Hi, I need you to design a new conveyor. We keep losing packing-line jobs because we can't take a belt round a corner. The customers are food packers. They want one modular-belt conveyor that runs in straight, turns 90 degrees to the right and runs out straight. It carries packed trays up to 380 wide and 400 long, and cartons as small as 180 x 120 that mustn't tip or twist on the way. Allow for 130 kg spread along it, at 8 to 25 m/min. The halls are dry but dusty, 5 to 35 °C.

It has to fit a corner of 2.45 x 2.45 m and be no more than 500 mm from top to bottom, without stands. People walk past, so nothing may stick out more than 60 mm from the frame's sides. Keep it under 110 kg for the customers' hoists. Our stands and side rails clamp on with M8 hammer nuts in 10 mm slots, two rows 40 mm apart on each outside face, and the stands can be 1.2 m apart. The plant gives us 400 V three-phase from an inverter in its own cabinet, on M12 plugs. Fingers must not get into the drive or the belt's run-ins, and guards should need a tool. Their fitters must be able to change worn running surfaces without taking the frame apart.

We'd sell about 200 a year, and I want parts and labour under €4,500 each. Remember we're a small conveyor builder: the router table takes 2.4 x 1.2 m, and I won't pay for press tools for sheet metal.

**Design reasoning**

## What the corner does to the pull

The upper run holds 130 kg of goods and about 12 kg of belt on 3.24 m of centre line, or 430 N per metre. I take a sliding friction of 0.25. The infeed adds 70 N. In the curve the belt also leans on its inner guide, so the pull there grows by e^(0.25 × π/2) = 1.48: (71 + 527) × 1.48 − 527 gives about 360 N. The discharge brings it to 430 N. With 50 N allowed for the return run, the drive must pull 480 N.

Whatever tension enters the curve leaves it half as large again. That governs the layout.

## One belt or three

Two straight conveyors and a separate curve would be simpler to build. They need three drives and two handovers, and a 120 mm carton can catch or twist at each. One endless side-flexing belt avoids both, and one drive serves the cost aim.

The belt is bought: acetal rows on nylon rods, pitch 25.4, 455 wide. A 380 x 400 tray sweeps 394 mm in the curve, and 435 mm is free between the guide lips. The outermost hinge keeps its full pitch at radius 1,443. At the inner radius of 997 the pitch closes by 25.4 × (1 − 997/1,443) = 7.9 mm, and the rod slots allow 8 mm plus clearance.

The straights put the idler 663 before the arc and the drive 650 after it. Two belt widths, 910 mm, is the usual length for the pull to even out after a curve, but it would make the conveyor 2,452 long, too long for the corner. I keep 650 and put four of the seven drive sprockets close together at the outer edge, where the pull still sits.

## Slack instead of tension

A sprung take-up would keep the belt tight, but every newton of it would be multiplied in the curve. So the belt runs slack. Behind the drive, a snub roller wraps it nearly half round the sprockets. The spare length hangs in a sheet-metal box 482 long, then climbs over a second roller to the return guides.

Two jack screws only set the amount of sag. The idler moves 30 mm, which draws in 60 mm of belt. That is more than the 50.8 mm of two rows, which come out together because the module joints alternate left and right.

## A drive inside 60 mm

A gearbox on the end of the drive shaft would stand out by its own depth, about 126 mm. I hang the gearmotor under the frame instead, behind a 10 mm aluminium plate, with only an 08B chain drive and part of the motor's terminal box outside. The guard's face is 46.5 mm from the frame and its screw heads reach 49.

The twelve-tooth sprockets move the belt 305 mm a turn on a pitch radius of 49.1 mm, so 480 N asks for 24 N m. A start in one second adds about 3 N m. A 0.37 kW motor with a 20:1 worm gear gives 40 N m at 68 rpm, and 33 N m at the 82 rpm of 25 m/min. With the inverter's torque limit at 130%, the belt sees at most 52/0.0491 = 1,060 N, so it must be bought with a higher curve rating than that. The parts list names no rating yet, and the plant has still to agree to the limit.

The chain pulls 24/0.0305 = 790 N. It acts 27 mm outside the middle of the drive shaft's bearing, which bends the 20 mm journal there to 27 MPa. In the circlip groove beside it, 23 MPa times a notch factor of 4 is 94, and 303 steel bears about 240 in fatigue. The shaft is 30 mm square stainless bar, so the sprockets need no keys. Spring pins fix the middle sprocket and let the others float as the belt's width changes.

## A frame that bends and takes hammer nuts

Folded steel sides cannot follow the arc and have no slots. An extruded 6063 section, 80 x 20, carries two outer slots 40 apart, one inner slot and a flange above and below. One die serves the curved and the straight lengths. At 755 mm² the 6.3 m of profile weighs 13 kg. The same slotted section in steel would weigh 37 kg and take the conveyor to about 114 kg, over the limit.

Each curved length keeps 100 mm straight at its ends, so that splice plates and flat cross plates can sit there. Ten slotted cross members, 40 square, tie the sides together.

Between 1.2 m stands a side carries about 0.3 N/mm. Counting the flanges alone, that is 12 MPa and 0.6 mm of sag. The gearmotor's 100 N in mid-span would add 6 MPa; 6063-T6 yields at 170.

## Running surfaces that wear and grow

The belt slides on UHMW polyethylene, which needs no oil in a dusty hall. Screwing every strip down along its length would buckle it, as polyethylene grows 0.2 mm per metre and degree. The guides and edge strips hook over the flanges instead, and three lines of slide strips lie in channelled aluminium rails. Each is screwed near one end only. From 20 to 35 °C the outer curve guide outgrows the frame by 7 mm, into a gap of 10. The keeper screws are nylon, so they wear down with the strips.

The guides' lips reach 10 mm over the belt's edges, 1 mm above it, and hold it down in the curve. The lower guides carry the return run on the same lips.

The outer upper guide spans 2.35 m and just fits the router. A lower guide running on to the idler would span 2.67 m, with too much bow to lie diagonally, so it has a butt joint on the infeed.

The outer rail spans up to 461 mm between cross members. If it carried the whole line load it would sag 0.4 mm.

## What 200 a year pays for

Extrusion dies pay, because a few sections supply all the sides, cross members and rails. Moulds pay for 2,400 sprockets in PA6 and 600 bearing covers in acetal. Sheet parts are laser-cut and folded on a brake, with flat patterns and straight bends. The end plates and drive plate are few and need bored seats, so they are machined, the drive plate from a laser-cut blank.

Bought parts are the belt, gearmotor, chain and wheels, sealed bearings, M12 plugs and fasteners.

## Order of assembly

Splice each side and hook on its guides and strips. Join the sides with the cross members, then fit rails and slide strips. Hang the sag box sides and rollers. Put in both shafts with their sprockets, then the end plates, drive plate, bearings and adjusters. Thread the belt and close it with its last rod. Mount the gearmotor, chain and guard, wire the motor, and close the sag tray last.

## Check against the brief

- Tray of 380 x 400: met, 394 needed and 435 free.
- Small cartons: there is no handover between infeed and discharge. Twist where the rows close up in the curve is to be tested. With the power cut, friction stops the belt at 480/155 = 3.1 m/s², which tips a 120 mm base only above 380 mm; the buyer must tell us the cartons' heights.
- 130 kg: met by calculation, 27 N m with the start against 33 at 25 m/min. Friction is to be tested.
- 8 to 25 m/min: met, 5.8 to 29 at 14 to 70 Hz. Motor heat under full load at the slow end is to be tested.
- Corner: met, 2,224 x 2,192 with the idler fully out.
- Height: met, 435 with the motor at its lowest, without the plant's cables. These have 65 mm left under the plugs, so straight sockets may have to give way to angled ones.
- Side projection: met, 49.
- Mass: met on an estimate of 90 kg.
- Stands, side rails and supply: met, with the slots as asked, two M12 plugs and a 400 V motor.
- 5 to 35 °C: met for the running strips, 7 mm in a gap of 10, and for the belt, whose 12 mm the sag takes.
- Dust: the motor is IP55 and the bearings are sealed; wear of the strips is to be tested.
- Run-ins and guards: every guard needs a tool. The belt's gap into the sag box is 2 to 4 mm; finger access there, and where the belt enters the lower guides, is to be tested.
- Changing worn surfaces: with the belt open, the slide strips lift out, and the edge strips and guides draw out along their flanges. Drawing out a curve guide is to be tested.
- Router and sheet tooling: met, 2.36 m of 2.4 for the longest piece, the outer lower guide, and only brake folds.
- €4,500: not costed; parts and labour must be priced before release. The single drive, shared dies and laser-cut sheet serve it.

The weak spots are my own trades. The discharge straight is short, so the outer sprockets work hardest. At the torque limit four of them share 1,060 N, or 265 N each; whether their teeth and the belt's edge bear that must be worked out with the belt's maker. The chain needs regular oiling behind its guard. The slack must be reset as the belt stretches.

design.py (build123d, millimetres) builds the pieces and their assembly, and ends with product, the parts list, where each made piece names the folder of its shop programs. Its other words: bodies: what moves as one, the first standing still; joins: how the copies of a body hold; joints: a tree, each at 0 in the pose drawn; after: joints that move first; holds_by: the pair that keeps a setting, or hand, or load; loose: taken away before the rest moves; stops: copies that meet at the end of a range; couples: gears, screws, belts and cables; followers: pushed along until they touch; order: each copy with the way it comes from, and how far; show: about six seconds of the product at work; stands: false if it is held, hung or bolted down; mounted: what a wall, door or bench holds; comes_out: pulls right out; carries: the load of its use; yearly: how many are made in a year; spec: the ratings, loads, sizes and flows of such a product; turn: leaves its place by turning; drives: what moves each axis; tools: tool points with their payload; unit: two parts of one bought reducer or screw; harnesses: wires and cables with their ends, holds and runs, cut to length. Part 1 of 3:

FILE: design.py
"""Curved modular belt conveyor: 90 degrees to the right, frame 470 wide, head drive under the discharge end."""

import cmath
import math
from functools import cache

from build123d import *


# Layout. The curve's centre is the origin; the belt comes in along -x and leaves along +y.
FRAME_W = 470
BELT_W = 455
BELT_INNER_R = 997
HALF = FRAME_W / 2
MID_R = BELT_INNER_R + BELT_W / 2
IDLER_AT = 663  # places along a straight count from the end of the arc
DRIVE_AT = 650  # under the two belt widths usual after a curve, so four sprockets stand close at the outer edge, and can take the whole pull
JOINT_AT = 100
OUTER, INNER = 1, -1
SIDES = (OUTER, INNER)

# Slot B10, for M8 and M6 hammer nuts
SLOT_MOUTH, SLOT_LIP, SLOT_DEPTH, SLOT_ROOM, SLOT_FLOOR = 10.2, 6, 13, 20, 11
NUT_L, NUT_W, NUT_T, NUT_BEVEL, NUT_NECK = 19, 9.8, 5.5, 3, 3
CLEAR = {4: 4.5, 5: 5.5, 6: 6.6, 8: 9}
THREAD_PITCH = {4: 0.7, 5: 0.8, 6: 1, 8: 1.25, 12: 1, 16: 1.5}
M8_CORE = 6.8

# Edges of cut pieces; draft and inside corners of moulded ones
EDGE_BREAK, PLATE_CORNER, DRAFT, BORE_DRAFT, ROOT_R = 0.5, 2, 1, 0.6, 0.6

# Side profiles
PROFILE_H, PROFILE_W, STRAIGHT_L = 80, 20, 520
SLOT_Z = 20
FLANGE_W, FLANGE_T = 16, 4
WEB_BACK, INNER_FACE_H = 15.5, 34
KEEPER_IN = 10.5  # tapped M4 holes in both flanges, from the outer face
STRAIGHT_MID = JOINT_AT + STRAIGHT_L / 2
GUIDE_KEEPERS_AT, STRIP_KEEPER_AT = (190, 178), 290
KEEPERS_AT = sorted(place for at in (*GUIDE_KEEPERS_AT, STRIP_KEEPER_AT) for place in (at, 2 * STRAIGHT_MID - at))  # alike from both ends
HANGER_PITCH, HANGER_HOLES = 120, 5  # tapped M4 in the lower flange, for the sag box, where a key passes its rollers
HANGERS_AT = [STRAIGHT_MID + (k - HANGER_HOLES // 2) * HANGER_PITCH for k in range(1, HANGER_HOLES)]
SPLICE_L, SPLICE_H, SPLICE_T, SPLICE_PITCH = 100, 70, 4, 25

# Guides and strips, hooked over the profiles' flanges
GUIDE_TOP, BED_Z, RIM_Z, LIP_Z = 62, 44, 46, 57
GUIDE_WALL, LIP_W = 5, 17.5
GUIDE_W = PROFILE_W - 0.5  # the cross plates keep it on its flange, along which a worn one is drawn out
HOOK_TIP, HOOK_Z, HOOK_PLAY = 12.5, 32, 0.3
GUIDE_LEG = 200
LEAD_IN, LEAD_IN_R = 60, 30  # the lip runs out beside the keeper screws, 10 short of the guide's end
STRIP_GAP, GUIDE_GAP = 2, 10  # room to grow up to 40 C, at the free end of a strip and of a curve guide
STRIP_L = JOINT_AT + STRAIGHT_L - GUIDE_LEG - STRIP_GAP - GUIDE_GAP
STRIPS_AT = [GUIDE_LEG + gap + STRIP_L / 2 for gap in (STRIP_GAP, GUIDE_GAP)]
RETURN_LEG, RETURN_END = 208, 632  # the lower guide has a butt joint on the infeed, so that its curve fits the router
MOUTH_L, MOUTH_WALL = 20, 1.5  # its wall flares out where the belt comes up from the sag box
RAMP_ANGLE, RAMP_R = 10, 25  # and its lip has a ramp there, which lifts the slack belt's edge onto it
RETURN_L = RETURN_END - RETURN_LEG - STRIP_GAP
RETURN_MID = RETURN_END - RETURN_L / 2
KEEPER_SUNK = 0.2
SINK = {d: 2.24 * d + 2 * KEEPER_SUNK for d in (4, 8)}  # countersinks for ISO 10642

# Cross members, and the rails that carry the slide strips
BEAM, BEAM_TAP = 40, 22
CROSS_PLATE_L, CROSS_PLATE_H, CROSS_PLATE_T, CROSS_SCREW_X = 80, 84, 8, 30
BEAM_L = FRAME_W - 2 * (PROFILE_W + CROSS_PLATE_T)
BEAMS_AT, LEG_BEAM_AT, BEAM_ANGLES = (160, 500), 40, (18, 36, 54, 72)
SLIDE_W, SLIDE_T, SLIDE_PLAY, SLIDE_LEAD, SLIDE_KEEPER = 16, 6, 0.5, 2, 20
RAIL_W, RAIL_H, RAIL_SPACING = 20, BED_Z - SLIDE_T - BEAM / 2, 115
RAIL_WALL, RAIL_FLOOR, RAIL_RIM = 2.5, 4, 3
RAIL_LANES = (-RAIL_SPACING, 0, RAIL_SPACING)
RAIL_END, RAIL_BORE = 595, 11
RAIL_GAP = 10  # a strip grows 0.2 a metre and degree; the gap at its free end takes 20 degrees
RAIL_LEG, RAIL_START = JOINT_AT - RAIL_GAP / 2, JOINT_AT + RAIL_GAP / 2
RAIL_L, RAIL_MID = RAIL_END - RAIL_START, (RAIL_START + RAIL_END) / 2

# Belt. A row's leading links hold its rod; the next row's rod slides in the slots of its trailing links.
PITCH, BELT_T, ROWS = 25.4, 12, 296
LANE, EDGE_LANE = 6.35, 35  # odd lanes lead, even lanes trail
SPINE_L, LINK_W, EYE_W, NOSE, NOSE_W, NOSE_BEVEL = 4.2, 4.4, 6, 5, 3, 3.2
EDGE_L, EDGE_BEVEL, EDGE_CORNER = 17.2, 1.5, 1
NEST_PLAY = 0.4  # round a nose that has gone into the next spine, on the curve's inner side
SEAM_LANE, SEAM_GAP = 6.5, 0.2  # where a row's long and short module meet, left and right by turns
ROD_D, ROD_HOLE, ROD_TRAVEL, ROD_LIP, ROD_MOUTH = 4.5, 4.8, 8, 2, 4.2
PULL_R = MID_R + (EDGE_LANE - 1) * LANE + EYE_W / 2  # the outermost hinge, which takes the pull in the curve

# Belt sprockets and shafts
TEETH = 12
PITCH_R = PITCH / 2 / math.sin(math.pi / TEETH)
CHORD_R = PITCH / 2 / math.tan(math.pi / TEETH)
TOOTH = [(1.8, -8.5), (5.8, -3.2), (5.8, 1.5), (6.6, 3.5), (8.6, 3.5), (11.5, -8)]  # behind a rod, and above the line of the rods
TOOTH_W, TOOTH_ROWS, TOOTH_BLEND, TOOTH_LEAN = 4.6, 4 * LANE, 3, 2
TOOTH_FROM = (TOOTH_ROWS - TOOTH_W) / 2
SPROCKET_RIM_R, SPROCKET_W, SPROCKET_WALL, SQUARE_CORNER = 41.2, 32, 3, 1
SPOKES, SPOKE_T, SPOKE_BLEND = 8, 2.4, 0.8
IDLER_LANES, DRIVE_LANES = (-28, -14, 0, 14, 28), (-30, -24, -18, -12, 0, 14, 28)  # of the sprockets' middles, from the outer side
SQUARE, SQUARE_PLAY, SHAFT_LEAD_D, SHOULDER_D, JOURNAL_D = 30, 0.3, 36, 26, 20
SQUARE_HALF, SHAFT_LEAD, STUB, CENTRE_HOLE = HALF - 15, 3, 3.5, 4
PIN_D, PIN_L, PIN_WALL, PIN_SLOT = 5, 40, 1, 0.6  # spring pin ISO 8752, at each side of a sprocket
FIXED_PLAY, FLOAT_PLAY = 0.3, 0.55  # the middle sprocket keeps the belt on its track; the others float, and follow its width from 0 to 40 C
IDLER_PINS, DRIVE_PINS = (sorted({round(lane * LANE + end * ((SPROCKET_W + PIN_D) / 2 + (FLOAT_PLAY if lane else FIXED_PLAY)), 2) for lane in lanes for end in (-1, 1)})
                          for lanes in (IDLER_LANES, DRIVE_LANES))  # close neighbours share a pin
CLIP_GROOVE, CLIP_GROOVE_W, CLIP_T, CLIP_LUG, CLIP_BACK, CLIP_HOLE = 19, 1.3, 1.2, 4, 2.6, 2  # circlip DIN 471
BEARING_D, BEARING_W, BEARING_RACE, RACE_GAP = 47, 14, 28.6, 0.6  # 6204-2RS
KEY_W, KEY_L, KEY_DEPTH, KEY_TOP = 6, 18, 3.5, 12.8  # DIN 6885 A

# End plates, covers and adjusters
PLATE_T, PLATE_R, PLATE_TAIL, PLATE_BOLTS = 10, 47, 111, 85
PLATE_HOLES = (41, 35)  # tapped M5, for a transfer plate
BOSS_D, BOSS_H, BOSS_LIP_D = 56, 7.5, 41
SHIM_BORE, SHIM_T = 37, 1  # DIN 988: two locate a shaft's outer bearing; the idler's inner one has none, and floats
SEAT_DEPTH, BEARING_OUT = BEARING_W + 2 * SHIM_T, PLATE_T - SHIM_T
TONGUE_FROM, TONGUE_TO, TONGUE_W, TONGUE_H, TONGUE_GAP = 41, 108, SLOT_MOUTH - 0.3, 2.5, 12  # in slot B10, it keeps the plate level while its bolts are slack
COVER, COVER_T, COVER_CORNER_D, COVER_SCREWS = 65, 6, 80, 45
COVER_BOSS_D, COVER_BOSS_H, COVER_RECESS_D, COVER_SUNK = 42, 3, 11, 3.5
COVER_WALL, COVER_SKIRT, COVER_RING, COVER_POST_D, COVER_RIB, COVER_BLEND = 2.5, 2, 1.8, 13.6, 10, 0.8
BLOCK_L, BLOCK_H, BLOCK_T, BLOCK_GAP, BLOCK_BORE, BLOCK_SUNK = 15, 60, 15, 2, 11, 7
BLOCK_AT = IDLER_AT - PLATE_TAIL - BLOCK_GAP - BLOCK_L / 2
JACK_L = 45  # its travel draws in 60 of belt, more than a pair of rows
TAKE_UP = (-BLOCK_GAP, JACK_L - BLOCK_L - BLOCK_GAP)
WASHER_T = 1.6
TOOTHED_T = {5: 0.6, 8: 0.8}  # DIN 6798 A

# Chain drive 08B-1
CHAIN_PITCH, CHAIN_LINKS, CHAIN_ROLLER, CHAIN_PIN = 12.7, 56, 8.51, 4.45
CHAIN_INSIDE, CHAIN_INNER_W, CHAIN_W, CHAIN_H, CHAIN_WAIST, CHAIN_PLATE_T = 7.75, 11.3, 17, 11.8, 9.4, 1.55
WHEEL_TEETH, WHEEL_T, WHEEL_TIP_D, WHEEL_HUB_D, WHEEL_L, WHEEL_SCREW_Z = 15, 7.2, 66.2, 45, 22, 12.5
WHEEL_R = CHAIN_PITCH / 2 / math.sin(math.pi / WHEEL_TEETH)
CHAIN_CENTRES = (CHAIN_LINKS - WHEEL_TEETH) / 2 * CHAIN_PITCH
CHAIN_LEAN = 10  # degrees off plumb
DRIVE_TURN = 360 / WHEEL_TEETH - CHAIN_LEAN  # the drive shaft's key, above level; a rod of the belt lies in line with it
CHAIN_OUT = 32  # the chain's plane, from the frame's face
KEY_OUT = CHAIN_OUT + WHEEL_T / 2 - WHEEL_L / 2
SHAFT_OUT, FLOATING_OUT = 36, (PLATE_T + BEARING_W) / 2
OUTPUT_BACK = CHAIN_CENTRES * math.sin(math.radians(CHAIN_LEAN))
OUTPUT_DOWN = CHAIN_CENTRES * math.cos(math.radians(CHAIN_LEAN))

# Drive plate and chain guard
GUARD_L, GUARD_H, GUARD_SCREWS = 180, 380, 158
GUARD_X, GUARD_Z = PLATE_R - GUARD_L / 2, PLATE_R - GUARD_H / 2  # its middle, from the drive shaft
DRIVE_BOLTS = [(x, z) for x in (-110, -55) for z in (SLOT_Z, -SLOT_Z)]
CHAIN_ADJUST, OUTPUT_SLOT = 12, 30
MOTOR_SLOT_L = CHAIN_ADJUST + 6  # for M6
BOND_AT = (32, -215)  # tapped M5, for the frame's earth lead
SPACER_L, SPACER_FLATS, SPACER_STUD, SPACER_RELIEF, SPACER_TAP = 35, 8, 8, 1.2, 10
SHEET, BEND_R, CORNER_GAP = 1.5, 1.5, 0.2
GUARD_DEPTH = SPACER_L + SHEET

# Worm gearmotor; lengths count back from its output shaft
MOTOR_FLANGE_D, MOTOR_FLANGE_T, REGISTER_D, REGISTER_DEPTH, MOTOR_CIRCLE = 120, 10, 80, 4, 100  # its register is a recess, so it slides flat on the plate
MOTOR_IN, WORM_CENTRES, GEAR_RATIO, MOTOR_RPM = 80, 40, 20, 1370
MAINS_HZ, TOP_HZ = 50, 70
NECK_D, NECK_RIB_L, NECK_RIB_T = 76, 108, 6
BACK_CAP_H, BACK_CAP_CIRCLE, BACK_CAP_BOLTS, MOTOR_HEAD, MOTOR_HEAD_H = 4, 62, 6, 8, 3.5
PANEL_RIM, PANEL_DEPTH, PANEL_RIBS, PANEL_CORNER = 7, 4, 6, 3  # the gearbox's sides are sunk between ribs
SUMP_GROOVES, SUMP_GROOVE_W, SUMP_GROOVE_DEPTH = 7, 6, 7  # its sump is finned
GEARBOX_L, GEARBOX_W, GEARBOX_UP, GEARBOX_DOWN, GEARBOX_CORNER, GEARBOX_EDGE = 124, 84, 60, 76, 14, 3
GEAR_BOSS_D, GEAR_BOSS_H, WORM_CAP_D, OIL_PLUG_UP, OIL_PLUG_KEY, CASE_TAP = 14, 2, 47, 34, 5, 12  # on the gearbox's end
OUTPUT_D, OUTPUT_IN, WORM_WHEEL_D, WORM_WHEEL_W, ROTOR_D, WORM_END = 25, 117, 62.6, 18, 17, 50
SHAFT_PLAY, FAN_HUB_D, FAN_BLADES, FAN_T, FAN_GAP, FAN_L = 0.1, 34, 7, 2, 1, 36
STATOR_FROM, STATOR_TO, STATOR_D = 88, 240, 108
FIN_PITCH, FIN_T, FINS_ACROSS, FINS_UP = 10, 2.5, 9, 7
SHIELD_W, SHIELD_T, SHIELD_CORNER, SHIELD_R = 121, 12, 22, 8
TIE_BOLT_R, TIE_BOLT_D = 64, 5
RATING_FROM, RATING_L, RATING_W, RATING_T = 128, 80, 46, 2
MOTOR_L, COWL_L, COWL_W, COWL_END_W, COWL_TAPER, COWL_T = 304, 74, 126, 102, 24, 1.5
COWL_CORNER, COWL_END_CORNER, COWL_R, COWL_NOSE_R, COWL_SHOULDER_R = 19, 17, 12, 4, 10
COWL_LUG_R, COWL_LUG_D, COWL_LUG_L, COWL_LUG_IN = 73, 13, 16, 17
GRILLE_PITCH, GRILLE_HOLE, GRILLE_ROWS, GRILLE_HUB_D, GRILLE_CORNER = 9.5, 7, 9, 27, 16
GRILLE_PIP_D, GRILLE_PIP_H = 6, 1
BOX_BACK, BOX_L, BOX_H, BOX_FROM, BOX_SEAM, BOX_TO, BOX_WALL, BOX_CORNER = 203, 116, 110, 69, 99, 111, 3, 12
BOX_NECK_L, BOX_NECK_H, BOX_NECK_IN, BOX_POST, BOX_POST_R, INLET_PAD = 79, 70, 4, 17, 5, 30
LID_SCREW_IN, LID_LUG, LID_NICHE, LID_EDGE, LID_STEP = 9, 6, 14.5, 4, 1
LID_SCREWS = (BOX_L - 2 * LID_SCREW_IN, BOX_H - 2 * LID_SCREW_IN)
LID_GROOVES, LID_GROOVE_PITCH, LID_GROOVE_L, LID_GROOVE_W, LID_GROOVE_DEPTH = 4, 20, 84, 2, 0.6
INLET_OUT, BOARD_TOP = 85, 82  # from the motor's axis
STUD_PITCH, STUD_H, LUG_T, EARTH_POST_D = 18, 9, 0.8, 12
INLET_THREAD, INLET_COLLAR, INLET_H, INLET_PITCH, CAP_THREAD, CAP_END = 8, 4, 14, 27, 8, 1.5  # two M12 panel plugs
SENSE_AT, SENSE_L, SENSE_PITCH, SENSE_H = (-9, 38), 10, 6, 15  # terminal of the windings' thermal protector
MOTOR_DOWN = OUTPUT_DOWN + WORM_CENTRES
AXIS_Z = MOTOR_DOWN + BOX_H / 2 + INLET_H + CAP_END  # the plane of both shafts, above the lowest point

# Sag box and its two rollers
SAG_FROM, SAG_TO, SAG_DOWN = RETURN_LEG + GUIDE_GAP, DRIVE_AT + 50, 172
SAG_L, SAG_MID = SAG_TO - SAG_FROM, (SAG_FROM + SAG_TO) / 2
SAG_FRONT_Z, SAG_FLANGE, SAG_SCREW_IN = -66, 20, 11
SAG_REAR_Z, SAG_EAR = -32, 30  # the belt runs into the box through a gap of under 5, which an ear on each side closes
NIP_FOLD, NIP_L = 120, 12  # there the tray's wall is folded back, square to the belt, as a nip guard
SAG_SCREW_Z, SAG_SCREW_X, CLINCH_HOLE = -75, 200, 6.4
SNUB_BACK = 100  # a snub roller wraps the belt nearly half round the drive sprockets
ROLLERS_AT = (DRIVE_AT - SNUB_BACK, 275)
ROLLER_D, ROLLER_WALL, ROLLER_L, HUB_D, HUB_L, HUB_RIM = 80, 2.5, 452, 76, 18, 3
TUBE_L, TUBE_SEAT = ROLLER_L - 2 * HUB_RIM, HUB_L - HUB_RIM + 1
AXLE_D, AXLE_L, AXLE_TAP, AXLE_DRILL = 18, FRAME_W - 2 * SHEET, 18, 22
SMALL_BORE, SMALL_D, SMALL_W, SMALL_RACE = 15, 32, 9, 20.4  # 6002-2RS
HUB_LIP_D, HUB_CHAMFER = 28, 1
HUB_PRESS, SEAT_PRESS = 0.1, 0.012  # on the diameter, in the tube and on the bearing's turning outer ring (M7)
AXLE_SLIP, AXLE_FLOAT = 0.012, 0.25  # its standing inner ring slides on the axle (g6), and so far to each shoulder
SMALL_AT = ROLLER_L / 2 - HUB_L  # a bearing's inner face
CARRY_Z, RETURN_Z = BED_Z + BELT_T / 2, BELT_T / 2 - LIP_Z  # the rods of the two runs
BACK_FLEX_R = math.hypot((ROLLER_D + BELT_T) / 2, PITCH / 2)
ROLLER_Z = RETURN_Z - BACK_FLEX_R
SNUB_BOLT = (-SNUB_BACK, ROLLER_Z)  # it goes through the drive plate too, and ties that to the sag box

# A carton on the belt, as its load
CARTON_SIZE, CARTON_ANGLE, CARTON_OUT = (180, 120, 100), 42, 145

# Rail, cover, jack, motor, set, hanger and tray screws and the guard's spacers go in with removable thread-locking compound.
# Keeper and slide screws lie in the belt's track: they are nylon, and wear down with their strips.
SCREWS = {
    "Splice bolt": ("ISO4017", 8, 16), "Plate bolt": ("ISO4017", 8, 22), "Axle bolt": ("ISO4017", 8, 16), "Jack screw": ("ISO4017", 6, JACK_L),
    "Cross screw": ("ISO4762", 8, 20), "Rail screw": ("ISO4762", 6, 16), "Block screw": ("ISO4762", 6, 20), "Motor screw": ("ISO4017", 6, 20),
    "Lid screw": ("ISO4762", 5, 16), "Core screw": ("ISO10642", 8, 25), "Keeper screw": ("ISO10642", 4, 8), "Set screw": ("ISO4026", 6, 10),
    "Cover screw": ("ISO7380", 5, 12), "Guard screw": ("ISO7380", 5, 8), "Tray screw": ("ISO7380", 5, 8), "Hanger screw": ("ISO7380", 4, 6),
    "Earth screw": ("ISO4762", 5, 10), "Snub bolt": ("ISO4017", 8, 25), "Slide screw": ("ISO10642", 4, 10),
}

LOW = (Align.CENTER, Align.CENTER, Align.MIN)
HIGH = (Align.CENTER, Align.CENTER, Align.MAX)


# ---------------------------------------------------------------- stations
# A station lies on the frame's middle line: x is the belt's way, y points to the outer side, z up.

def infeed(at):
    return Location((at, -MID_R, AXIS_Z), (0, 0, 180))


def curve(angle):
    return Rot(0, 0, -angle) * infeed(0)


def discharge(at):
    return curve(90) * Pos(at, 0, 0)


def edge(side, up=True):
    """From a station to that side's face, with y inward; the lower flange is the upper one turned over."""
    return Location((0, side * HALF, 0), (0, 0, 90 + 90 * side)) * Rot(0, 0 if up else 180, 0)


def face(side):
    """From a station to that side's face, with z outward."""
    return Location((0, side * HALF, 0), (-90 * side, 0, 0))


def point(place):
    return [round(v, 3) for v in place.position]


def way(place, x=0, y=0, z=1):
    return [round(v, 5) for v in (place * Pos(x, y, z)).position - place.position]


# ---------------------------------------------------------------- sections

def outline(points):
    with BuildSketch(mode=Mode.PRIVATE) as sketch:
        with BuildLine():
            Polyline(*points, close=True)
        make_face()
    return sketch.sketch


def mirrored(points):
    """A closed outline from its half above the x axis."""
    return [*points, *((x, -y) for x, y in reversed(points))]


def octagon(width, height, corner, radius=0):
    with BuildSketch(mode=Mode.PRIVATE) as sketch:
        Rectangle(width, height)
        chamfer(sketch.vertices(), corner)
        if radius:
            fillet(sketch.vertices(), radius)
    return sketch.sketch


@cache
def slot_section():
    """Slot B10, with its mouth at the origin and its floor toward +x."""
    knee = SLOT_DEPTH - (SLOT_ROOM - SLOT_FLOOR) / 2
    return outline(mirrored([(0, SLOT_MOUTH / 2), (SLOT_LIP, SLOT_MOUTH / 2), (SLOT_LIP, SLOT_ROOM / 2), (knee, SLOT_ROOM / 2), (SLOT_DEPTH, SLOT_FLOOR / 2)]))


@cache
def profile_section():
    """The side profile; x runs inward from its outer face."""
    top, under = PROFILE_H / 2, PROFILE_H / 2 - FLANGE_T
    with BuildSketch(mode=Mode.PRIVATE) as section:
        add(outline(mirrored([(0, top), (FLANGE_W, top), (FLANGE_W, under), (SLOT_LIP, under), (SLOT_LIP, under - 3), (SLOT_LIP + 3, under - 3),
                              (WEB_BACK, under + SLOT_LIP - WEB_BACK), (WEB_BACK, INNER_FACE_H / 2), (PROFILE_W, INNER_FACE_H / 2)])))
        fillet(section.vertices().group_by(Axis.X)[0], 1)
        with Locations((0, SLOT_Z), (0, -SLOT_Z), Location((PROFILE_W, 0), 180)):
            add(slot_section(), mode=Mode.SUBTRACT)
    return section.sketch


@cache
def beam_section():
    """Cross member, with slots above and below and a void at each side of the core."""
    with BuildSketch(mode=Mode.PRIVATE) as section:
        RectangleRounded(BEAM, BEAM, 2)
        with PolarLocations(BEAM / 2, 2, 90):
            add(slot_section(), rotation=180, mode=Mode.SUBTRACT)
        with PolarLocations(0, 2):
            add(outline(mirrored([(6.5, 4.5), (12.5, 10.5), (12.5, 17.5), (17.5, 17.5)])), mode=Mode.SUBTRACT)
        Circle(M8_CORE / 2, mode=Mode.SUBTRACT)
    return section.sketch


@cache
def guide_section(lip):
    """A strip on the upper flange; with a lip it reaches over the belt's edge."""
    seat, groove, foot = PROFILE_H / 2, PROFILE_H / 2 - FLANGE_T - HOOK_PLAY, FLANGE_W + HOOK_PLAY
    hook = [(0, seat), (foot, seat), (foot, groove), (HOOK_TIP, groove), (HOOK_TIP, HOOK_Z), (GUIDE_W, HOOK_Z), (GUIDE_W, BED_Z), (GUIDE_WALL, BED_Z)]
    wall = [(GUIDE_WALL, LIP_Z), (LIP_W, LIP_Z), (LIP_W, GUIDE_TOP), (0, GUIDE_TOP)] if lip else [(GUIDE_WALL, RIM_Z), (0, RIM_Z)]
    return outline(hook + wall)


@cache
def rail_section():
    """A hollow bar with a shallow channel on top, in which the slide strip lies and grows."""
    with BuildSketch(mode=Mode.PRIVATE) as section:
        RectangleRounded(RAIL_W, RAIL_H + RAIL_RIM, EDGE_BREAK, align=(Align.CENTER, Align.MIN))
        with Locations((0, RAIL_H / 2)):
            RectangleRounded(RAIL_W - 2 * RAIL_WALL, RAIL_H - 2 * RAIL_FLOOR, 1, mode=Mode.SUBTRACT)
        with Locations((0, RAIL_H)):
            Rectangle(SLIDE_W + SLIDE_PLAY, RAIL_RIM, align=(Align.CENTER, Align.MIN), mode=Mode.SUBTRACT)
    return section.sketch


def on_arc(radius, angle=0):
    """A place on a quarter circle whose middle lies on -y, so many degrees from its infeed end; y points to the centre."""
    return Rot(0, 0, 45 - angle) * Pos(0, -radius, 0)


def round_the_curve(section, radius, side, leg):
    """The section, whose x runs inward from that side, led through the quarter circle, with a straight leg at each end."""
    across = Plane((0, 0, 0), (0, side, 0), (side, 0, 0)) * section
    start, end = on_arc(radius), on_arc(radius, 90)
    with BuildPart(mode=Mode.PRIVATE) as bar:
        revolve(start * across, Axis((0, 0, 0), (0, 0, -1)), 90)
        extrude(start * across, leg, dir=start.x_axis.direction)
        extrude(end * across, leg, dir=-end.x_axis.direction)
    return bar.part


def pin(diameter, height, angle=DRAFT):
    """A round raised from z = 0, with draft."""
    with BuildPart(mode=Mode.PRIVATE) as cone:
        Cone(diameter / 2, diameter / 2 - height * math.tan(math.radians(angle)), height, align=LOW)
    return cone.part


def tapered(sketch, height, angle=DRAFT):
    """The sketch raised from z = 0, with draft on its walls."""
    with BuildPart(mode=Mode.PRIVATE) as prism:
        extrude(sketch, height)
        draft(prism.faces().filter_by(Plane.XY, reverse=True), Plane.XY, angle)
    return prism.part


def level(builder, z):
    """The edges that lie at that height."""
    return builder.edges().filter_by(Plane.XY).filter_by_position(Axis.Z, z - 0.01, z + 0.01)


def folded(points):
    """Section of sheet with square folds: the points follow its outside, anticlockwise."""
    outside = [Vector(p) for p in points]
    inward = [(b - a).normalized().rotate(Axis.Z, 90) * SHEET for a, b in zip(outside, outside[1:])]
    inside = [p + before + after for p, before, after in zip(outside, [Vector(), *inward], [*inward, Vector()])]
    with BuildSketch(mode=Mode.PRIVATE) as section:
        add(outline(outside + inside[::-1]))
        for corners, radius in ((outside, BEND_R + SHEET), (inside, BEND_R)):
            fillet([section.vertices().sort_by_distance(corner)[0] for corner in corners[1:-1]], radius)
    return section.sketch


# ---------------------------------------------------------------- frame

def make_straight_profile():
    with BuildPart() as profile:
        extrude(Plane.YZ * profile_section(), STRAIGHT_L / 2, both=True)
        with Locations(*[(at - STRAIGHT_MID, KEEPER_IN, up * (PROFILE_H - FLANGE_T) / 2) for at in KEEPERS_AT for up in (1, -1)]):
            Cylinder(4 / 2, FLANGE_T, mode=Mode.SUBTRACT)
        with Locations((0, KEEPER_IN, (FLANGE_T - PROFILE_H) / 2)):
            with GridLocations(HANGER_PITCH, 0, HANGER_HOLES, 1):
                Cylinder(4 / 2, FLANGE_T, mode=Mode.SUBTRACT)
    return profile.part


def make_outer_curve_profile():
    return round_the_curve(profile_section(), MID_R + HALF, OUTER, JOINT_AT)


def make_inner_curve_profile():
    return round_the_curve(profile_section(), MID_R - HALF, INNER, JOINT_AT)


def make_splice_plate():
    with BuildPart() as plate:
        with BuildSketch():
            RectangleRounded(SPLICE_L, SPLICE_H, PLATE_CORNER)
            with GridLocations(SPLICE_PITCH, 2 * SLOT_Z, 4, 2):
                Circle(CLEAR[8] / 2, mode=Mode.SUBTRACT)
        extrude(amount=SPLICE_T)
    return plate.part


def make_cross_member():
    with BuildPart() as beam:
        extrude(Plane.XZ * beam_section(), BEAM_L / 2, both=True)
        with Locations(Location((0, BEAM_L / 2, 0), (-90, 0, 0)), Location((0, -BEAM_L / 2, 0), (90, 0, 0))):
            Hole(8 / 2, BEAM_TAP)
    return beam.part


def cross_plate(side=0):
    """End plate of a cross member; in the curve its back has the radius of that side's profile."""
    radius = MID_R + side * (HALF - PROFILE_W)
    rise = side * (radius - math.sqrt(radius**2 - (CROSS_PLATE_L / 2) ** 2))
    left, right = (-CROSS_PLATE_L / 2, rise), (CROSS_PLATE_L / 2, rise)
    with BuildPart() as plate:
        with BuildSketch(Plane.XZ):
            with BuildLine():
                Polyline(right, (CROSS_PLATE_L / 2, CROSS_PLATE_T), (-CROSS_PLATE_L / 2, CROSS_PLATE_T), left)
                ThreePointArc(left, (0, 0), right) if side else Line(left, right)
            make_face()
        extrude(amount=CROSS_PLATE_H / 2, both=True)
        with GridLocations(2 * CROSS_SCREW_X, 0, 2, 1):
            Hole(CLEAR[8] / 2)
        head = SINK[8] / 2
        revolve(Plane.YZ * outline([(0, -1), (head + 1, -1), (CLEAR[8] / 2, head - CLEAR[8] / 2), (CLEAR[8] / 2, CROSS_PLATE_T), (0, CROSS_PLATE_T)]), Axis.Z, mode=Mode.SUBTRACT)
    return plate.part


def make_cross_plate():
    return cross_plate()


def make_outer_cross_plate():
    return cross_plate(OUTER)


def make_inner_cross_plate():
    return cross_plate(INNER)


# ---------------------------------------------------------------- guides and rails

def keeper_hole(through_lip):
    """Room for the sunk M4 screw that keeps a strip from creeping, about z."""
    head, under = SINK[4] / 2, PROFILE_H / 2
    top = GUIDE_TOP if through_lip else BED_Z
    with BuildPart(mode=Mode.PRIVATE) as room:
        revolve(Plane.XZ * outline([(0, under), (CLEAR[4] / 2, under), (CLEAR[4] / 2, BED_Z - head + CLEAR[4] / 2), (head, BED_Z), (head, top + 1), (0, top + 1)]), Axis.Z)
    return room.part


def guide_keepers(side, upper):
    """A curve guide is screwed on the infeed, an upper one twice; a lower guide is turned over, end for end."""
    radius = MID_R + side * (HALF - KEEPER_IN)
    return [on_arc(radius) * Pos(at, 0, 0) for at in GUIDE_KEEPERS_AT] if upper else [on_arc(radius, 90) * Pos(-GUIDE_KEEPERS_AT[0], 0, 0)]


def curve_guide(side):
    """Holds the upper run down in the curve; its lip runs out to nothing at both ends."""
    radius, tip = MID_R + side * HALF, GUIDE_KEEPERS_AT[0]
    lead = [(tip, GUIDE_WALL), (GUIDE_LEG, GUIDE_WALL), (GUIDE_LEG, LIP_W), (tip - LEAD_IN, LIP_W)]
    with BuildPart() as guide:
        add(round_the_curve(guide_section(True), radius, side, GUIDE_LEG))
        with BuildSketch(Plane(on_arc(radius)).offset(LIP_Z)) as plan:
            add(outline([(x, side * y) for x, y in lead]))
            fillet(plan.vertices().sort_by(Axis.X)[1], LEAD_IN_R)
        for sketch in (plan.sketch, plan.sketch.mirror(Plane.YZ)):
            extrude(sketch, GUIDE_TOP - LIP_Z, dir=(0, 0, 1), mode=Mode.SUBTRACT)
        with Locations(*guide_keepers(side, True)):
            add(keeper_hole(False), mode=Mode.SUBTRACT)
    return guide.part


def make_outer_curve_guide():
    return curve_guide(OUTER)


def make_inner_curve_guide():
    return curve_guide(INNER)


def lip_ramp(side):
    """Centre of the round edge at which a lower guide's ramp meets its lip."""
    return on_arc(MID_R + side * HALF) * Pos(RETURN_LEG - MOUTH_L + RAMP_R, side * (MOUTH_WALL + RAMP_R), LIP_Z)


def return_guide(side):
    """Carries the return run through the curve, and centres it at its mouth; it is fitted upside down."""
    radius = MID_R + side * HALF
    mouth = [(RETURN_LEG - MOUTH_L, GUIDE_WALL), (RETURN_LEG, MOUTH_WALL), (RETURN_LEG, GUIDE_WALL)]
    with BuildPart() as guide:
        add(round_the_curve(guide_section(True), radius, side, RETURN_LEG))
        with BuildSketch(Plane(on_arc(radius)).offset(BED_Z)):
            add(outline([(x, side * y) for x, y in mouth]))
        extrude(amount=LIP_Z - BED_Z, mode=Mode.SUBTRACT)
        with BuildSketch(Plane(lip_ramp(side))):
            Circle(RAMP_R)
        extrude(amount=RAMP_R, dir=way(lip_ramp(side) * Rot(0, -RAMP_ANGLE, 0), 1, 0, 0), mode=Mode.SUBTRACT)
        with Locations(*guide_keepers(side, False)):
            add(keeper_hole(True), mode=Mode.SUBTRACT)
    return guide.part


def make_outer_return_guide():
    return return_guide(OUTER)


def make_inner_return_guide():
    return return_guide(INNER)


def straight_strip(lip, length, middle):
    """Drilled at both ends, so that it fits either side."""
    with BuildPart() as strip:
        extrude(Plane.YZ * guide_section(lip), length / 2, both=True)
        with Locations(*[(end * (middle - STRIP_KEEPER_AT), KEEPER_IN) for end in (1, -1)]):
            add(keeper_hole(lip), mode=Mode.SUBTRACT)
    return strip.part


def make_wear_strip():
    return straight_strip(False, STRIP_L, STRIPS_AT[1])


def make_return_strip():
    return straight_strip(True, RETURN_L, RETURN_MID)


def drilled_rail(bar, screws, keepers):
    """Its screws pass the top wall and bear on the floor; the top wall is tapped M4 for the slide strip."""
    with BuildPart() as rail:
        add(bar)
        with Locations(*[place * Pos(0, 0, RAIL_H) for place in screws]):
            CounterBoreHole(CLEAR[6] / 2, RAIL_BORE / 2, RAIL_H / 2)
        with Locations(*[place * Pos(0, 0, RAIL_H) for place in keepers]):
            Hole(4 / 2, RAIL_H / 2)
    return rail.part


def straight_rail_screws():
    return [Pos(at - RAIL_MID, 0, 0) for at in BEAMS_AT]


def straight_rail_keepers():
    """One at each end, so that the rail fits both straights; the upstream one is used."""
    return [Pos(end * (RAIL_L / 2 - SLIDE_KEEPER), 0, 0) for end in (-1, 1)]


def make_straight_rail():
    with BuildPart() as bar:
        extrude(Plane.YZ * rail_section(), RAIL_L / 2, both=True)
    return drilled_rail(bar.part, straight_rail_screws(), straight_rail_keepers())


def curve_rail_screws(radius):
    """Where a curved rail crosses the cross members."""
    return [on_arc(radius) * Pos(LEG_BEAM_AT, 0, 0), *(on_arc(radius, angle) for angle in BEAM_ANGLES), on_arc(radius, 90) * Pos(-LEG_BEAM_AT, 0, 0)]


def curve_rail_keeper(radius):
    return on_arc(radius) * Pos(RAIL_LEG - SLIDE_KEEPER, 0, 0)


def curve_rail(radius):
    return drilled_rail(round_the_curve(rail_section(), radius, OUTER, RAIL_LEG), curve_rail_screws(radius), [curve_rail_keeper(radius)])


def make_inner_curve_rail():
    return curve_rail(MID_R - RAIL_SPACING)


def make_middle_curve_rail():
    return curve_rail(MID_R)


def make_outer_curve_rail():
    return curve_rail(MID_R + RAIL_SPACING)


def slide_strip(bar, keeper):
    """With a lead-in at each end, and a countersink at the upstream one."""
    with BuildPart() as strip:
        add(bar)
        chamfer([e for e in strip.edges().group_by(Axis.Z)[-1] if math.isclose(e.length, SLIDE_W)], SLIDE_LEAD)
        with Locations(keeper * Pos(0, 0, SLIDE_T)):
            CounterSinkHole(CLEAR[4] / 2, SINK[4] / 2, counter_sink_angle=90)
    return strip.part


def make_straight_slide_strip():
    with BuildPart() as bar:
        Box(RAIL_L, SLIDE_W, SLIDE_T, align=LOW)
    return slide_strip(bar.part, straight_rail_keepers()[0])


def curve_slide_strip(radius):
    with BuildSketch() as section:
        Rectangle(SLIDE_W, SLIDE_T, align=(Align.CENTER, Align.MIN))
    return slide_strip(round_the_curve(section.sketch, radius, OUTER, RAIL_LEG), curve_rail_keeper(radius))


def make_inner_slide_strip():
    return curve_slide_strip(MID_R - RAIL_SPACING)


def make_middle_slide_strip():
    return curve_slide_strip(MID_R)


def make_outer_slide_strip():
    return curve_slide_strip(MID_R + RAIL_SPACING)


# ---------------------------------------------------------------- belt (bought by the metre) and its sprockets

def rod_way(at, travel=0):
    """Section of a rod's hole, or of its slot."""
    flat = NOSE - NOSE_BEVEL  # round ends are drawn with flats
    return outline([(at - NOSE / 2, 0), (at - flat, ROD_HOLE / 2), (at + travel + flat, ROD_HOLE / 2),
                    (at + travel + NOSE / 2, 0), (at + travel + flat, -ROD_HOLE / 2), (at - flat, -ROD_HOLE / 2)])


def link_nest():
    """Room in the spine, behind a link, for the nose of the next row's link; it is open below, for the sprockets' teeth."""
    mouth, floor, roof = -SPINE_L / 2, PITCH / 2 + NOSE - EDGE_L, BELT_T / 2 - NOSE_BEVEL
    with BuildPart(mode=Mode.PRIVATE) as nest:
        extrude(outline(mirrored([(mouth, EYE_W / 2), (floor, (NOSE_W + NEST_PLAY) / 2)])), BELT_T / 2, both=True)
        extrude(Plane.XZ * outline([(mouth, -BELT_T), (floor, -BELT_T), (floor, roof), (mouth, roof + floor - mouth)]), EYE_W, both=True, mode=Mode.INTERSECT)
    return nest.part


def belt_modules():
    """One row: links on both sides of a straight spine, and a block at each edge. x is forward, from the spine's middle."""
    eye, tip, edge_at = PITCH / 2, PITCH / 2 + NOSE, EDGE_LANE * LANE
    lanes = [Location((0, lane * LANE), 0 if lane % 2 else 180) for lane in range(-EDGE_LANE, EDGE_LANE + 1)]
    link, nest = outline(mirrored([(tip, NOSE_W / 2), (tip - NOSE_BEVEL, EYE_W / 2), (tip - EDGE_L, LINK_W / 2)])), link_nest()
    with BuildPart(mode=Mode.PRIVATE) as row:
        with BuildSketch():
            Rectangle(SPINE_L, 2 * (edge_at - NEST_PLAY))
            with Locations(*lanes):
                add(link)
        extrude(amount=BELT_T / 2, both=True)
        extrude(Plane.XZ * octagon(2 * tip, BELT_T, NOSE_BEVEL), BELT_W, both=True, mode=Mode.INTERSECT)  # round noses are bevelled
        with Locations(*lanes):
            add(nest, mode=Mode.SUBTRACT)
        with BuildSketch(Plane.XZ.offset(edge_at), Plane.XZ.offset(-BELT_W / 2)):
            with Locations((tip - EDGE_L / 2, 0)):
                add(octagon(EDGE_L, BELT_T, EDGE_BEVEL))
        extrude(amount=BELT_W / 2 - edge_at)
        uprights = row.edges().filter_by(Axis.Z).group_by(Axis.Y)
        chamfer(uprights[0] + uprights[-1], EDGE_CORNER)
        with BuildSketch(Plane.XZ):
            add([rod_way(eye), rod_way(-eye, ROD_TRAVEL)])
        extrude(amount=BELT_W / 2 - ROD_LIP, both=True, mode=Mode.SUBTRACT)
        with BuildSketch(Plane.XZ):
            with Locations((eye, 0)):
                RegularPolygon(ROD_MOUTH / 2, 12)  # the rod is pushed in from the inner edge, and snaps behind this lip
        extrude(amount=BELT_W / 2, mode=Mode.SUBTRACT)
    return row.part


def belt_row(modules, seam):
    with BuildPart(mode=Mode.PRIVATE) as row:
        add(modules)
        with Locations((0, seam * LANE)):
            Box(SPINE_L, SEAM_GAP, BELT_T, mode=Mode.SUBTRACT)
        with Locations((PITCH / 2, 0)):
            Cylinder(ROD_D / 2, BELT_W - 2 * ROD_LIP - 1, rotation=(90, 0, 0))
    return row.part


# The belt's outermost hinge keeps the full pitch. Its loop is laid out flat, each point as length + height j.
ARC_L = PULL_R * math.pi / 2
IDLER_CENTRE, DRIVE_CENTRE = complex(-IDLER_AT), complex(ARC_L + DRIVE_AT)
SNUB_CENTRE, ROLLER_CENTRE = (complex(ARC_L + at, ROLLER_Z) for at in ROLLERS_AT)


def belt_line(dip):
    """The line of the rods, from the drive sprocket round to it again; the slack hangs between the two rollers, and leaves each at that slope."""
    def arc(centre, radius, start, end):
        return [centre + cmath.rect(radius, start + (end - start) * k / 200) for k in range(201)]

    top, span, start = math.pi / 2, abs(SNUB_CENTRE - ROLLER_CENTRE) / 2, math.radians(DRIVE_TURN)
    sag, sag_r = (SNUB_CENTRE + ROLLER_CENTRE) / 2 + 1j * span / math.tan(dip), span / math.sin(dip) - BACK_FLEX_R
    upper, lower = math.asin(PITCH_R / CARRY_Z), math.asin(PITCH_R / -RETURN_Z)
    return [*arc(DRIVE_CENTRE, PITCH_R, start, -lower), DRIVE_CENTRE + RETURN_Z * 1j,
            *arc(SNUB_CENTRE, BACK_FLEX_R, top, top + dip), *arc(sag, sag_r, dip - top, -dip - top)[1:-1], *arc(ROLLER_CENTRE, BACK_FLEX_R, top - dip, top),
            IDLER_CENTRE + RETURN_Z * 1j, *arc(IDLER_CENTRE, PITCH_R, math.pi + lower, math.pi - upper), IDLER_CENTRE + CARRY_Z * 1j,
            DRIVE_CENTRE + CARRY_Z * 1j, *arc(DRIVE_CENTRE, PITCH_R, upper, start)]


def rods_along(line):
    rods = [line[0]]
    for a, b in zip(line, line[1:]):
        along = (b - a) / abs(b - a)
        while abs(b - rods[-1]) >= PITCH:
            last = (rods[-1] - a) / along
            rods.append(a + along * (last.real + math.sqrt(PITCH**2 - last.imag**2)))
    return rods


@cache
def belt_rods():
    """The sag takes up what the rows leave over; a new belt fills half the box's room, and the rest is for heat and stretch."""
    flat, deep = 0, math.pi / 2
    while deep - flat > 1e-6:
        dip = (flat + deep) / 2
        flat, deep = (flat, dip) if len(rods_along(belt_line(dip))) > ROWS else (dip, deep)
    return rods_along(belt_line(flat))


def row_place(rod, next_behind):
    station = infeed(-rod.real) if rod.real < 0 else curve(90 * rod.real / ARC_L) if rod.real < ARC_L else discharge(rod.real - ARC_L)
    return station * Location((0, 0, rod.imag), (0, -math.degrees(cmath.phase(rod - next_behind)), 0)) * Pos(-PITCH / 2, 0, 0)


def make_modular_belt():
    modules, rods = belt_modules(), belt_rods()
    rows = [belt_row(modules, side * SEAM_LANE).wrapped for side in SIDES]
    return Part([Part(rows[k % 2].Moved(row_place(rod, rods[k - 1]).wrapped)) for k, rod in enumerate(rods)])


def tooth_gap(radius):
    """The room between a sprocket's two rows of teeth, which widens outward."""
    lean = (radius - SPROCKET_RIM_R) * math.tan(math.radians(TOOTH_LEAN))
    with BuildPart(mode=Mode.PRIVATE) as gap:
        revolve(Plane.XZ * outline(mirrored([(SPROCKET_RIM_R, TOOTH_FROM), (radius, TOOTH_FROM + lean)])), Axis.Z)
    return gap.part


def make_belt_sprocket():
    """Its two rows of teeth are guided in the nests of the belt's spines, and push on the trailing links; all walls taper from its middle plane."""
    bore = SQUARE + SQUARE_PLAY
    hub = bore + 2 * SPROCKET_WALL
    with BuildSketch() as tooth:
        add(outline([(CHORD_R + high, behind - PITCH / 2) for behind, high in TOOTH]))
        fillet(tooth.vertices().sort_by(Axis.X)[2:4], TOOTH_BLEND)  # driving flank
        fillet(tooth.vertices().group_by(Axis.X)[-1], ROOT_R)  # tip
    with BuildPart() as sprocket:
        with Locations((0, 0, TOOTH_FROM)):
            add(pin(2 * SPROCKET_RIM_R, SPROCKET_W / 2 - TOOTH_FROM))
            with PolarLocations(0, TEETH, 180 / TEETH):  # a rod lies on +x, and it turns clockwise
                add(tapered(tooth.sketch, TOOTH_W))
        rim = sprocket.faces().filter_by(GeomType.CONE).sort_by(SortBy.AREA)[-1]
        flanks = sprocket.faces().filter_by(GeomType.PLANE).filter_by_position(Axis.Z, TOOTH_FROM + ROOT_R, SPROCKET_W / 2 - ROOT_R)
        fillet([root for root in rim.edges() if root in flanks.edges()], ROOT_R)
        Cylinder(SPROCKET_RIM_R, TOOTH_FROM, align=LOW)
        add(tooth_gap(2 * SPROCKET_RIM_R), mode=Mode.SUBTRACT)
        with BuildSketch() as windows:
            Circle(SPROCKET_RIM_R - SPROCKET_WALL)
            RectangleRounded(hub, hub, SQUARE_CORNER + SPROCKET_WALL, mode=Mode.SUBTRACT)
            with PolarLocations(0, SPOKES):
                Rectangle(SPROCKET_RIM_R, SPOKE_T, align=(Align.MIN, Align.CENTER), mode=Mode.SUBTRACT)
            fillet(windows.vertices(Select.LAST), SPOKE_BLEND)
            RectangleRounded(bore, bore, SQUARE_CORNER)
        add([tapered(window, SPROCKET_W / 2, -BORE_DRAFT) for window in windows.faces()], mode=Mode.SUBTRACT)
        mirror(about=Plane.XY)
    return sprocket.part


# ---------------------------------------------------------------- shafts and their plates

def journal(bearing_out, end_out):
    """Radius and length along one end of a shaft; both figures count from the frame's face."""
    shoulder, ring, end = HALF + bearing_out - BEARING_W, HALF + bearing_out, HALF + end_out
    r, floor, wide = JOURNAL_D / 2, CLIP_GROOVE / 2, CLIP_GROOVE_W
    return [(SHAFT_LEAD_D / 2 + SHAFT_LEAD, SQUARE_HALF - SHAFT_LEAD), (SHAFT_LEAD_D / 2, SQUARE_HALF), (SHOULDER_D / 2, SQUARE_HALF), (SHOULDER_D / 2, shoulder), (r, shoulder),
            (r, ring), (floor, ring), (floor, ring + wide), (r, ring + wide), (r, end - EDGE_BREAK), (r - EDGE_BREAK, end),
            (CENTRE_HOLE * math.tan(math.pi / 6), end), (0, end - CENTRE_HOLE)]


def pin_places(pins):
    """Across a shaft, through the middle of its flats."""
    return [Location((0, 0, z), (90, 0, 0)) for z in pins]


def square_shaft(inner_end, pins):
    """Along z, with the frame's inner side at +z."""
    outer_end = [(r, -z) for r, z in reversed(journal(BEARING_OUT, BEARING_OUT + STUB))]
    with BuildPart(mode=Mode.PRIVATE) as shaft:
        revolve(Plane.XZ * outline(outer_end + inner_end), Axis.Z)
        with BuildSketch():
            RectangleRounded(SQUARE, SQUARE, SQUARE_CORNER)
        extrude(amount=FRAME_W, both=True, mode=Mode.INTERSECT)
        with Locations(*pin_places(pins)):
            Hole(PIN_D / 2)
    return shaft.part


def make_idler_shaft():
    return square_shaft(journal(BEARING_OUT, BEARING_OUT + STUB), IDLER_PINS)


def keyway(z):
    """DIN 6885, in a journal along z, open toward +x."""
    with BuildPart(mode=Mode.PRIVATE) as room:
        with BuildSketch(Plane((JOURNAL_D / 2 - KEY_DEPTH, 0, z), (0, 0, 1), (1, 0, 0))):
            SlotOverall(KEY_L, KEY_W)
        extrude(amount=KEY_W)
    return room.part


def make_drive_shaft():
    with BuildPart() as shaft:
        add(square_shaft(journal(FLOATING_OUT, SHAFT_OUT), DRIVE_PINS))
        add(keyway(HALF + KEY_OUT), mode=Mode.SUBTRACT)
    return shaft.part


def tongue_plan():
    with BuildSketch(mode=Mode.PRIVATE) as plan:
        with Locations((-(TONGUE_FROM + TONGUE_TO) / 2, SLOT_Z)):
            RectangleRounded(TONGUE_TO - TONGUE_FROM, TONGUE_W, PLATE_CORNER)
    return plan.sketch


def make_end_plate():
    """Lies on the frame at z = 0, with its nose toward +x; seat 47 H7 for a bearing 6204."""
    with BuildPart() as plate:
        with BuildSketch():
            Circle(PLATE_R)
            Rectangle(PLATE_TAIL, 2 * PLATE_R, align=(Align.MAX, Align.CENTER))
        extrude(amount=PLATE_T)
        Cylinder(BOSS_D / 2, BOSS_H, align=HIGH)
        extrude(tongue_plan(), -TONGUE_H)
        with Locations((-PLATE_BOLTS, SLOT_Z)):
            Box(TONGUE_GAP, SLOT_MOUTH, TONGUE_H, align=HIGH, mode=Mode.SUBTRACT)
        with Locations((0, 0, PLATE_T)):
            CounterBoreHole(BOSS_LIP_D / 2, BEARING_D / 2, SEAT_DEPTH)
        chamfer(plate.faces().sort_by(Axis.Z)[-1].edges(), EDGE_BREAK)
        with GridLocations(COVER_SCREWS, COVER_SCREWS, 2, 2):
            Hole(5 / 2)
        with Locations((-PLATE_BOLTS, SLOT_Z), (-PLATE_BOLTS, -SLOT_Z)):
            Hole(CLEAR[8] / 2)
        with Locations(*[(-PLATE_HOLES[0], up * PLATE_HOLES[1]) for up in (1, -1)]):
            Hole(5 / 2)
    return plate.part


def make_bearing_cover():
    """A moulded shell; the ring inside it closes the end plate's seat, over the bearing's outer ring."""
    crown, ceiling, seat = COVER_T + COVER_BOSS_H, COVER_T - COVER_WALL, COVER_T - COVER_SUNK
    recess = Pos(0, 0, seat) * pin(COVER_RECESS_D, COVER_SUNK, -DRAFT)
    with BuildSketch() as plan:
        Rectangle(COVER, COVER)
        Circle(COVER_CORNER_D / 2, mode=Mode.INTERSECT)
        fillet(plan.vertices(), 2 * COVER_SKIRT)
    with BuildSketch() as pocket:
        Rectangle(COVER - 2 * COVER_SKIRT, COVER - 2 * COVER_SKIRT)
        Circle(BOSS_LIP_D / 2 + COVER_RING, mode=Mode.SUBTRACT)
        with PolarLocations(COVER_SCREWS / math.sqrt(2), 4, 45):  # screw bosses, joined to the corners
            Circle(COVER_POST_D / 2, mode=Mode.SUBTRACT)
            Rectangle(COVER_POST_D, COVER_RIB, align=(Align.MIN, Align.CENTER), mode=Mode.SUBTRACT)
        fillet(pocket.face().outer_wire().vertices(), ROOT_R)
    with BuildPart() as cover:
        add(tapered(plan.sketch, COVER_T))
        fillet(cover.faces().sort_by(Axis.Z)[-1].edges(), EDGE_BREAK)
        add(pin(COVER_BOSS_D, crown))
        fillet(level(cover, crown), COVER_BOSS_H / 2)
        fillet(level(cover, COVER_T).sort_by_distance((0, 0, 0))[0], COVER_BLEND)
        add([tapered(pocket.sketch, ceiling), pin(BOSS_LIP_D, ceiling)], mode=Mode.SUBTRACT)
        fillet(level(cover, ceiling).sort_by_distance((0, 0, 0))[2:], EDGE_BREAK)  # skirt and screw bosses
        fillet(level(cover, ceiling).sort_by_distance((0, 0, 0))[:2], COVER_BLEND)  # both sides of the ring
        add(pin(COVER_BOSS_D - 2 * COVER_WALL, crown - COVER_WALL), mode=Mode.SUBTRACT)
        fillet(level(cover, crown - COVER_WALL), COVER_BLEND)
        with GridLocations(COVER_SCREWS, COVER_SCREWS, 2, 2):
            add(recess, mode=Mode.SUBTRACT)
        fillet(level(cover, seat), ROOT_R)
        with GridLocations(COVER_SCREWS, COVER_SCREWS, 2, 2):
            Hole(CLEAR[5] / 2)
    return cover.part


def make_adjuster_block():
    with BuildPart() as block:
        Box(BLOCK_L, BLOCK_H, BLOCK_T, align=LOW)
        with Locations((0, SLOT_Z, BLOCK_T), (0, -SLOT_Z, BLOCK_T)):
            CounterBoreHole(CLEAR[6] / 2, BLOCK_BORE / 2, BLOCK_SUNK)
        with Locations(Location((0, 0, BLOCK_T / 2), (0, 90, 0))):
            Hole(6 / 2)
    return block.part


def flange_screws():
    """The gearmotor's four tapped holes, about its output shaft."""
    return [(x * MOTOR_CIRCLE / math.sqrt(8), y * MOTOR_CIRCLE / math.sqrt(8)) for x in (1, -1) for y in (1, -1)]

def make_drive_plate():
    """About the drive shaft, whose bearing floats in it; the gearmotor slides in its slots to tighten the chain, and an open spanner passes under the chain to its screws."""
    with BuildPart() as plate:
        with BuildSketch():
            with Locations((GUARD_X, GUARD_Z)):
                RectangleRounded(GUARD_L, GUARD_H, PLATE_CORNER)
                with GridLocations(GUARD_SCREWS, 0, 2, 1):
                    Circle(5 / 2, mode=Mode.SUBTRACT)
            Circle(BEARING_D / 2, mode=Mode.SUBTRACT)
            with Locations(*DRIVE_BOLTS, SNUB_BOLT):
                Circle(CLEAR[8] / 2, mode=Mode.SUBTRACT)
            with Locations(BOND_AT):
                Circle(5 / 2, mode=Mode.SUBTRACT)
            with Locations((-OUTPUT_BACK, -OUTPUT_DOWN)):
                SlotCenterToCenter(CHAIN_ADJUST, OUTPUT_SLOT, 90, mode=Mode.SUBTRACT)
                with Locations(*flange_screws()):
                    SlotOverall(MOTOR_SLOT_L, CLEAR[6], 90, mode=Mode.SUBTRACT)
        extrude(amount=PLATE_T)
        chamfer(plate.faces().sort_by(Axis.Z)[-1].inner_wires().sort_by_distance((0, 0, PLATE_T))[0].edges(), EDGE_BREAK)
    return plate.part


def make_chain_guard():
    """A folded box, open toward +z; the long flanges close over the short ones."""
    bend = BEND_R + SHEET
    with BuildPart() as guard:
        for plane, span, flat, full in ((Plane.XZ, GUARD_L, GUARD_H - 2 * bend, GUARD_H), (Plane.YZ, GUARD_H, GUARD_L - 2 * bend, GUARD_L - 2 * (SHEET + CORNER_GAP))):
            extrude(plane * folded([(-span / 2, GUARD_DEPTH), (-span / 2, 0), (span / 2, 0), (span / 2, GUARD_DEPTH)]), flat / 2, both=True)
            with BuildSketch(plane):
                with Locations(*[(end * (span - SHEET) / 2, GUARD_DEPTH) for end in (1, -1)]):
                    Rectangle(SHEET, GUARD_DEPTH - bend - SHEET / 2, align=(Align.CENTER, Align.MAX))
            extrude(amount=full / 2, both=True)
        with GridLocations(GUARD_SCREWS, 0, 2, 1):
            Hole(CLEAR[5] / 2)
    return guard.part


# ---------------------------------------------------------------- sag box and its rollers

def sag_screws():
    """The tray's screws on the side at y = 0, with z pointing out of the box."""
    return [*(Location((end * SAG_L / 2, SAG_SCREW_IN, SAG_SCREW_Z), (0, end * 90, 0)) for end in (-1, 1)),
            *(Location((end * SAG_SCREW_X, SAG_SCREW_IN, -SAG_DOWN), (180, 0, 0)) for end in (-1, 1))]
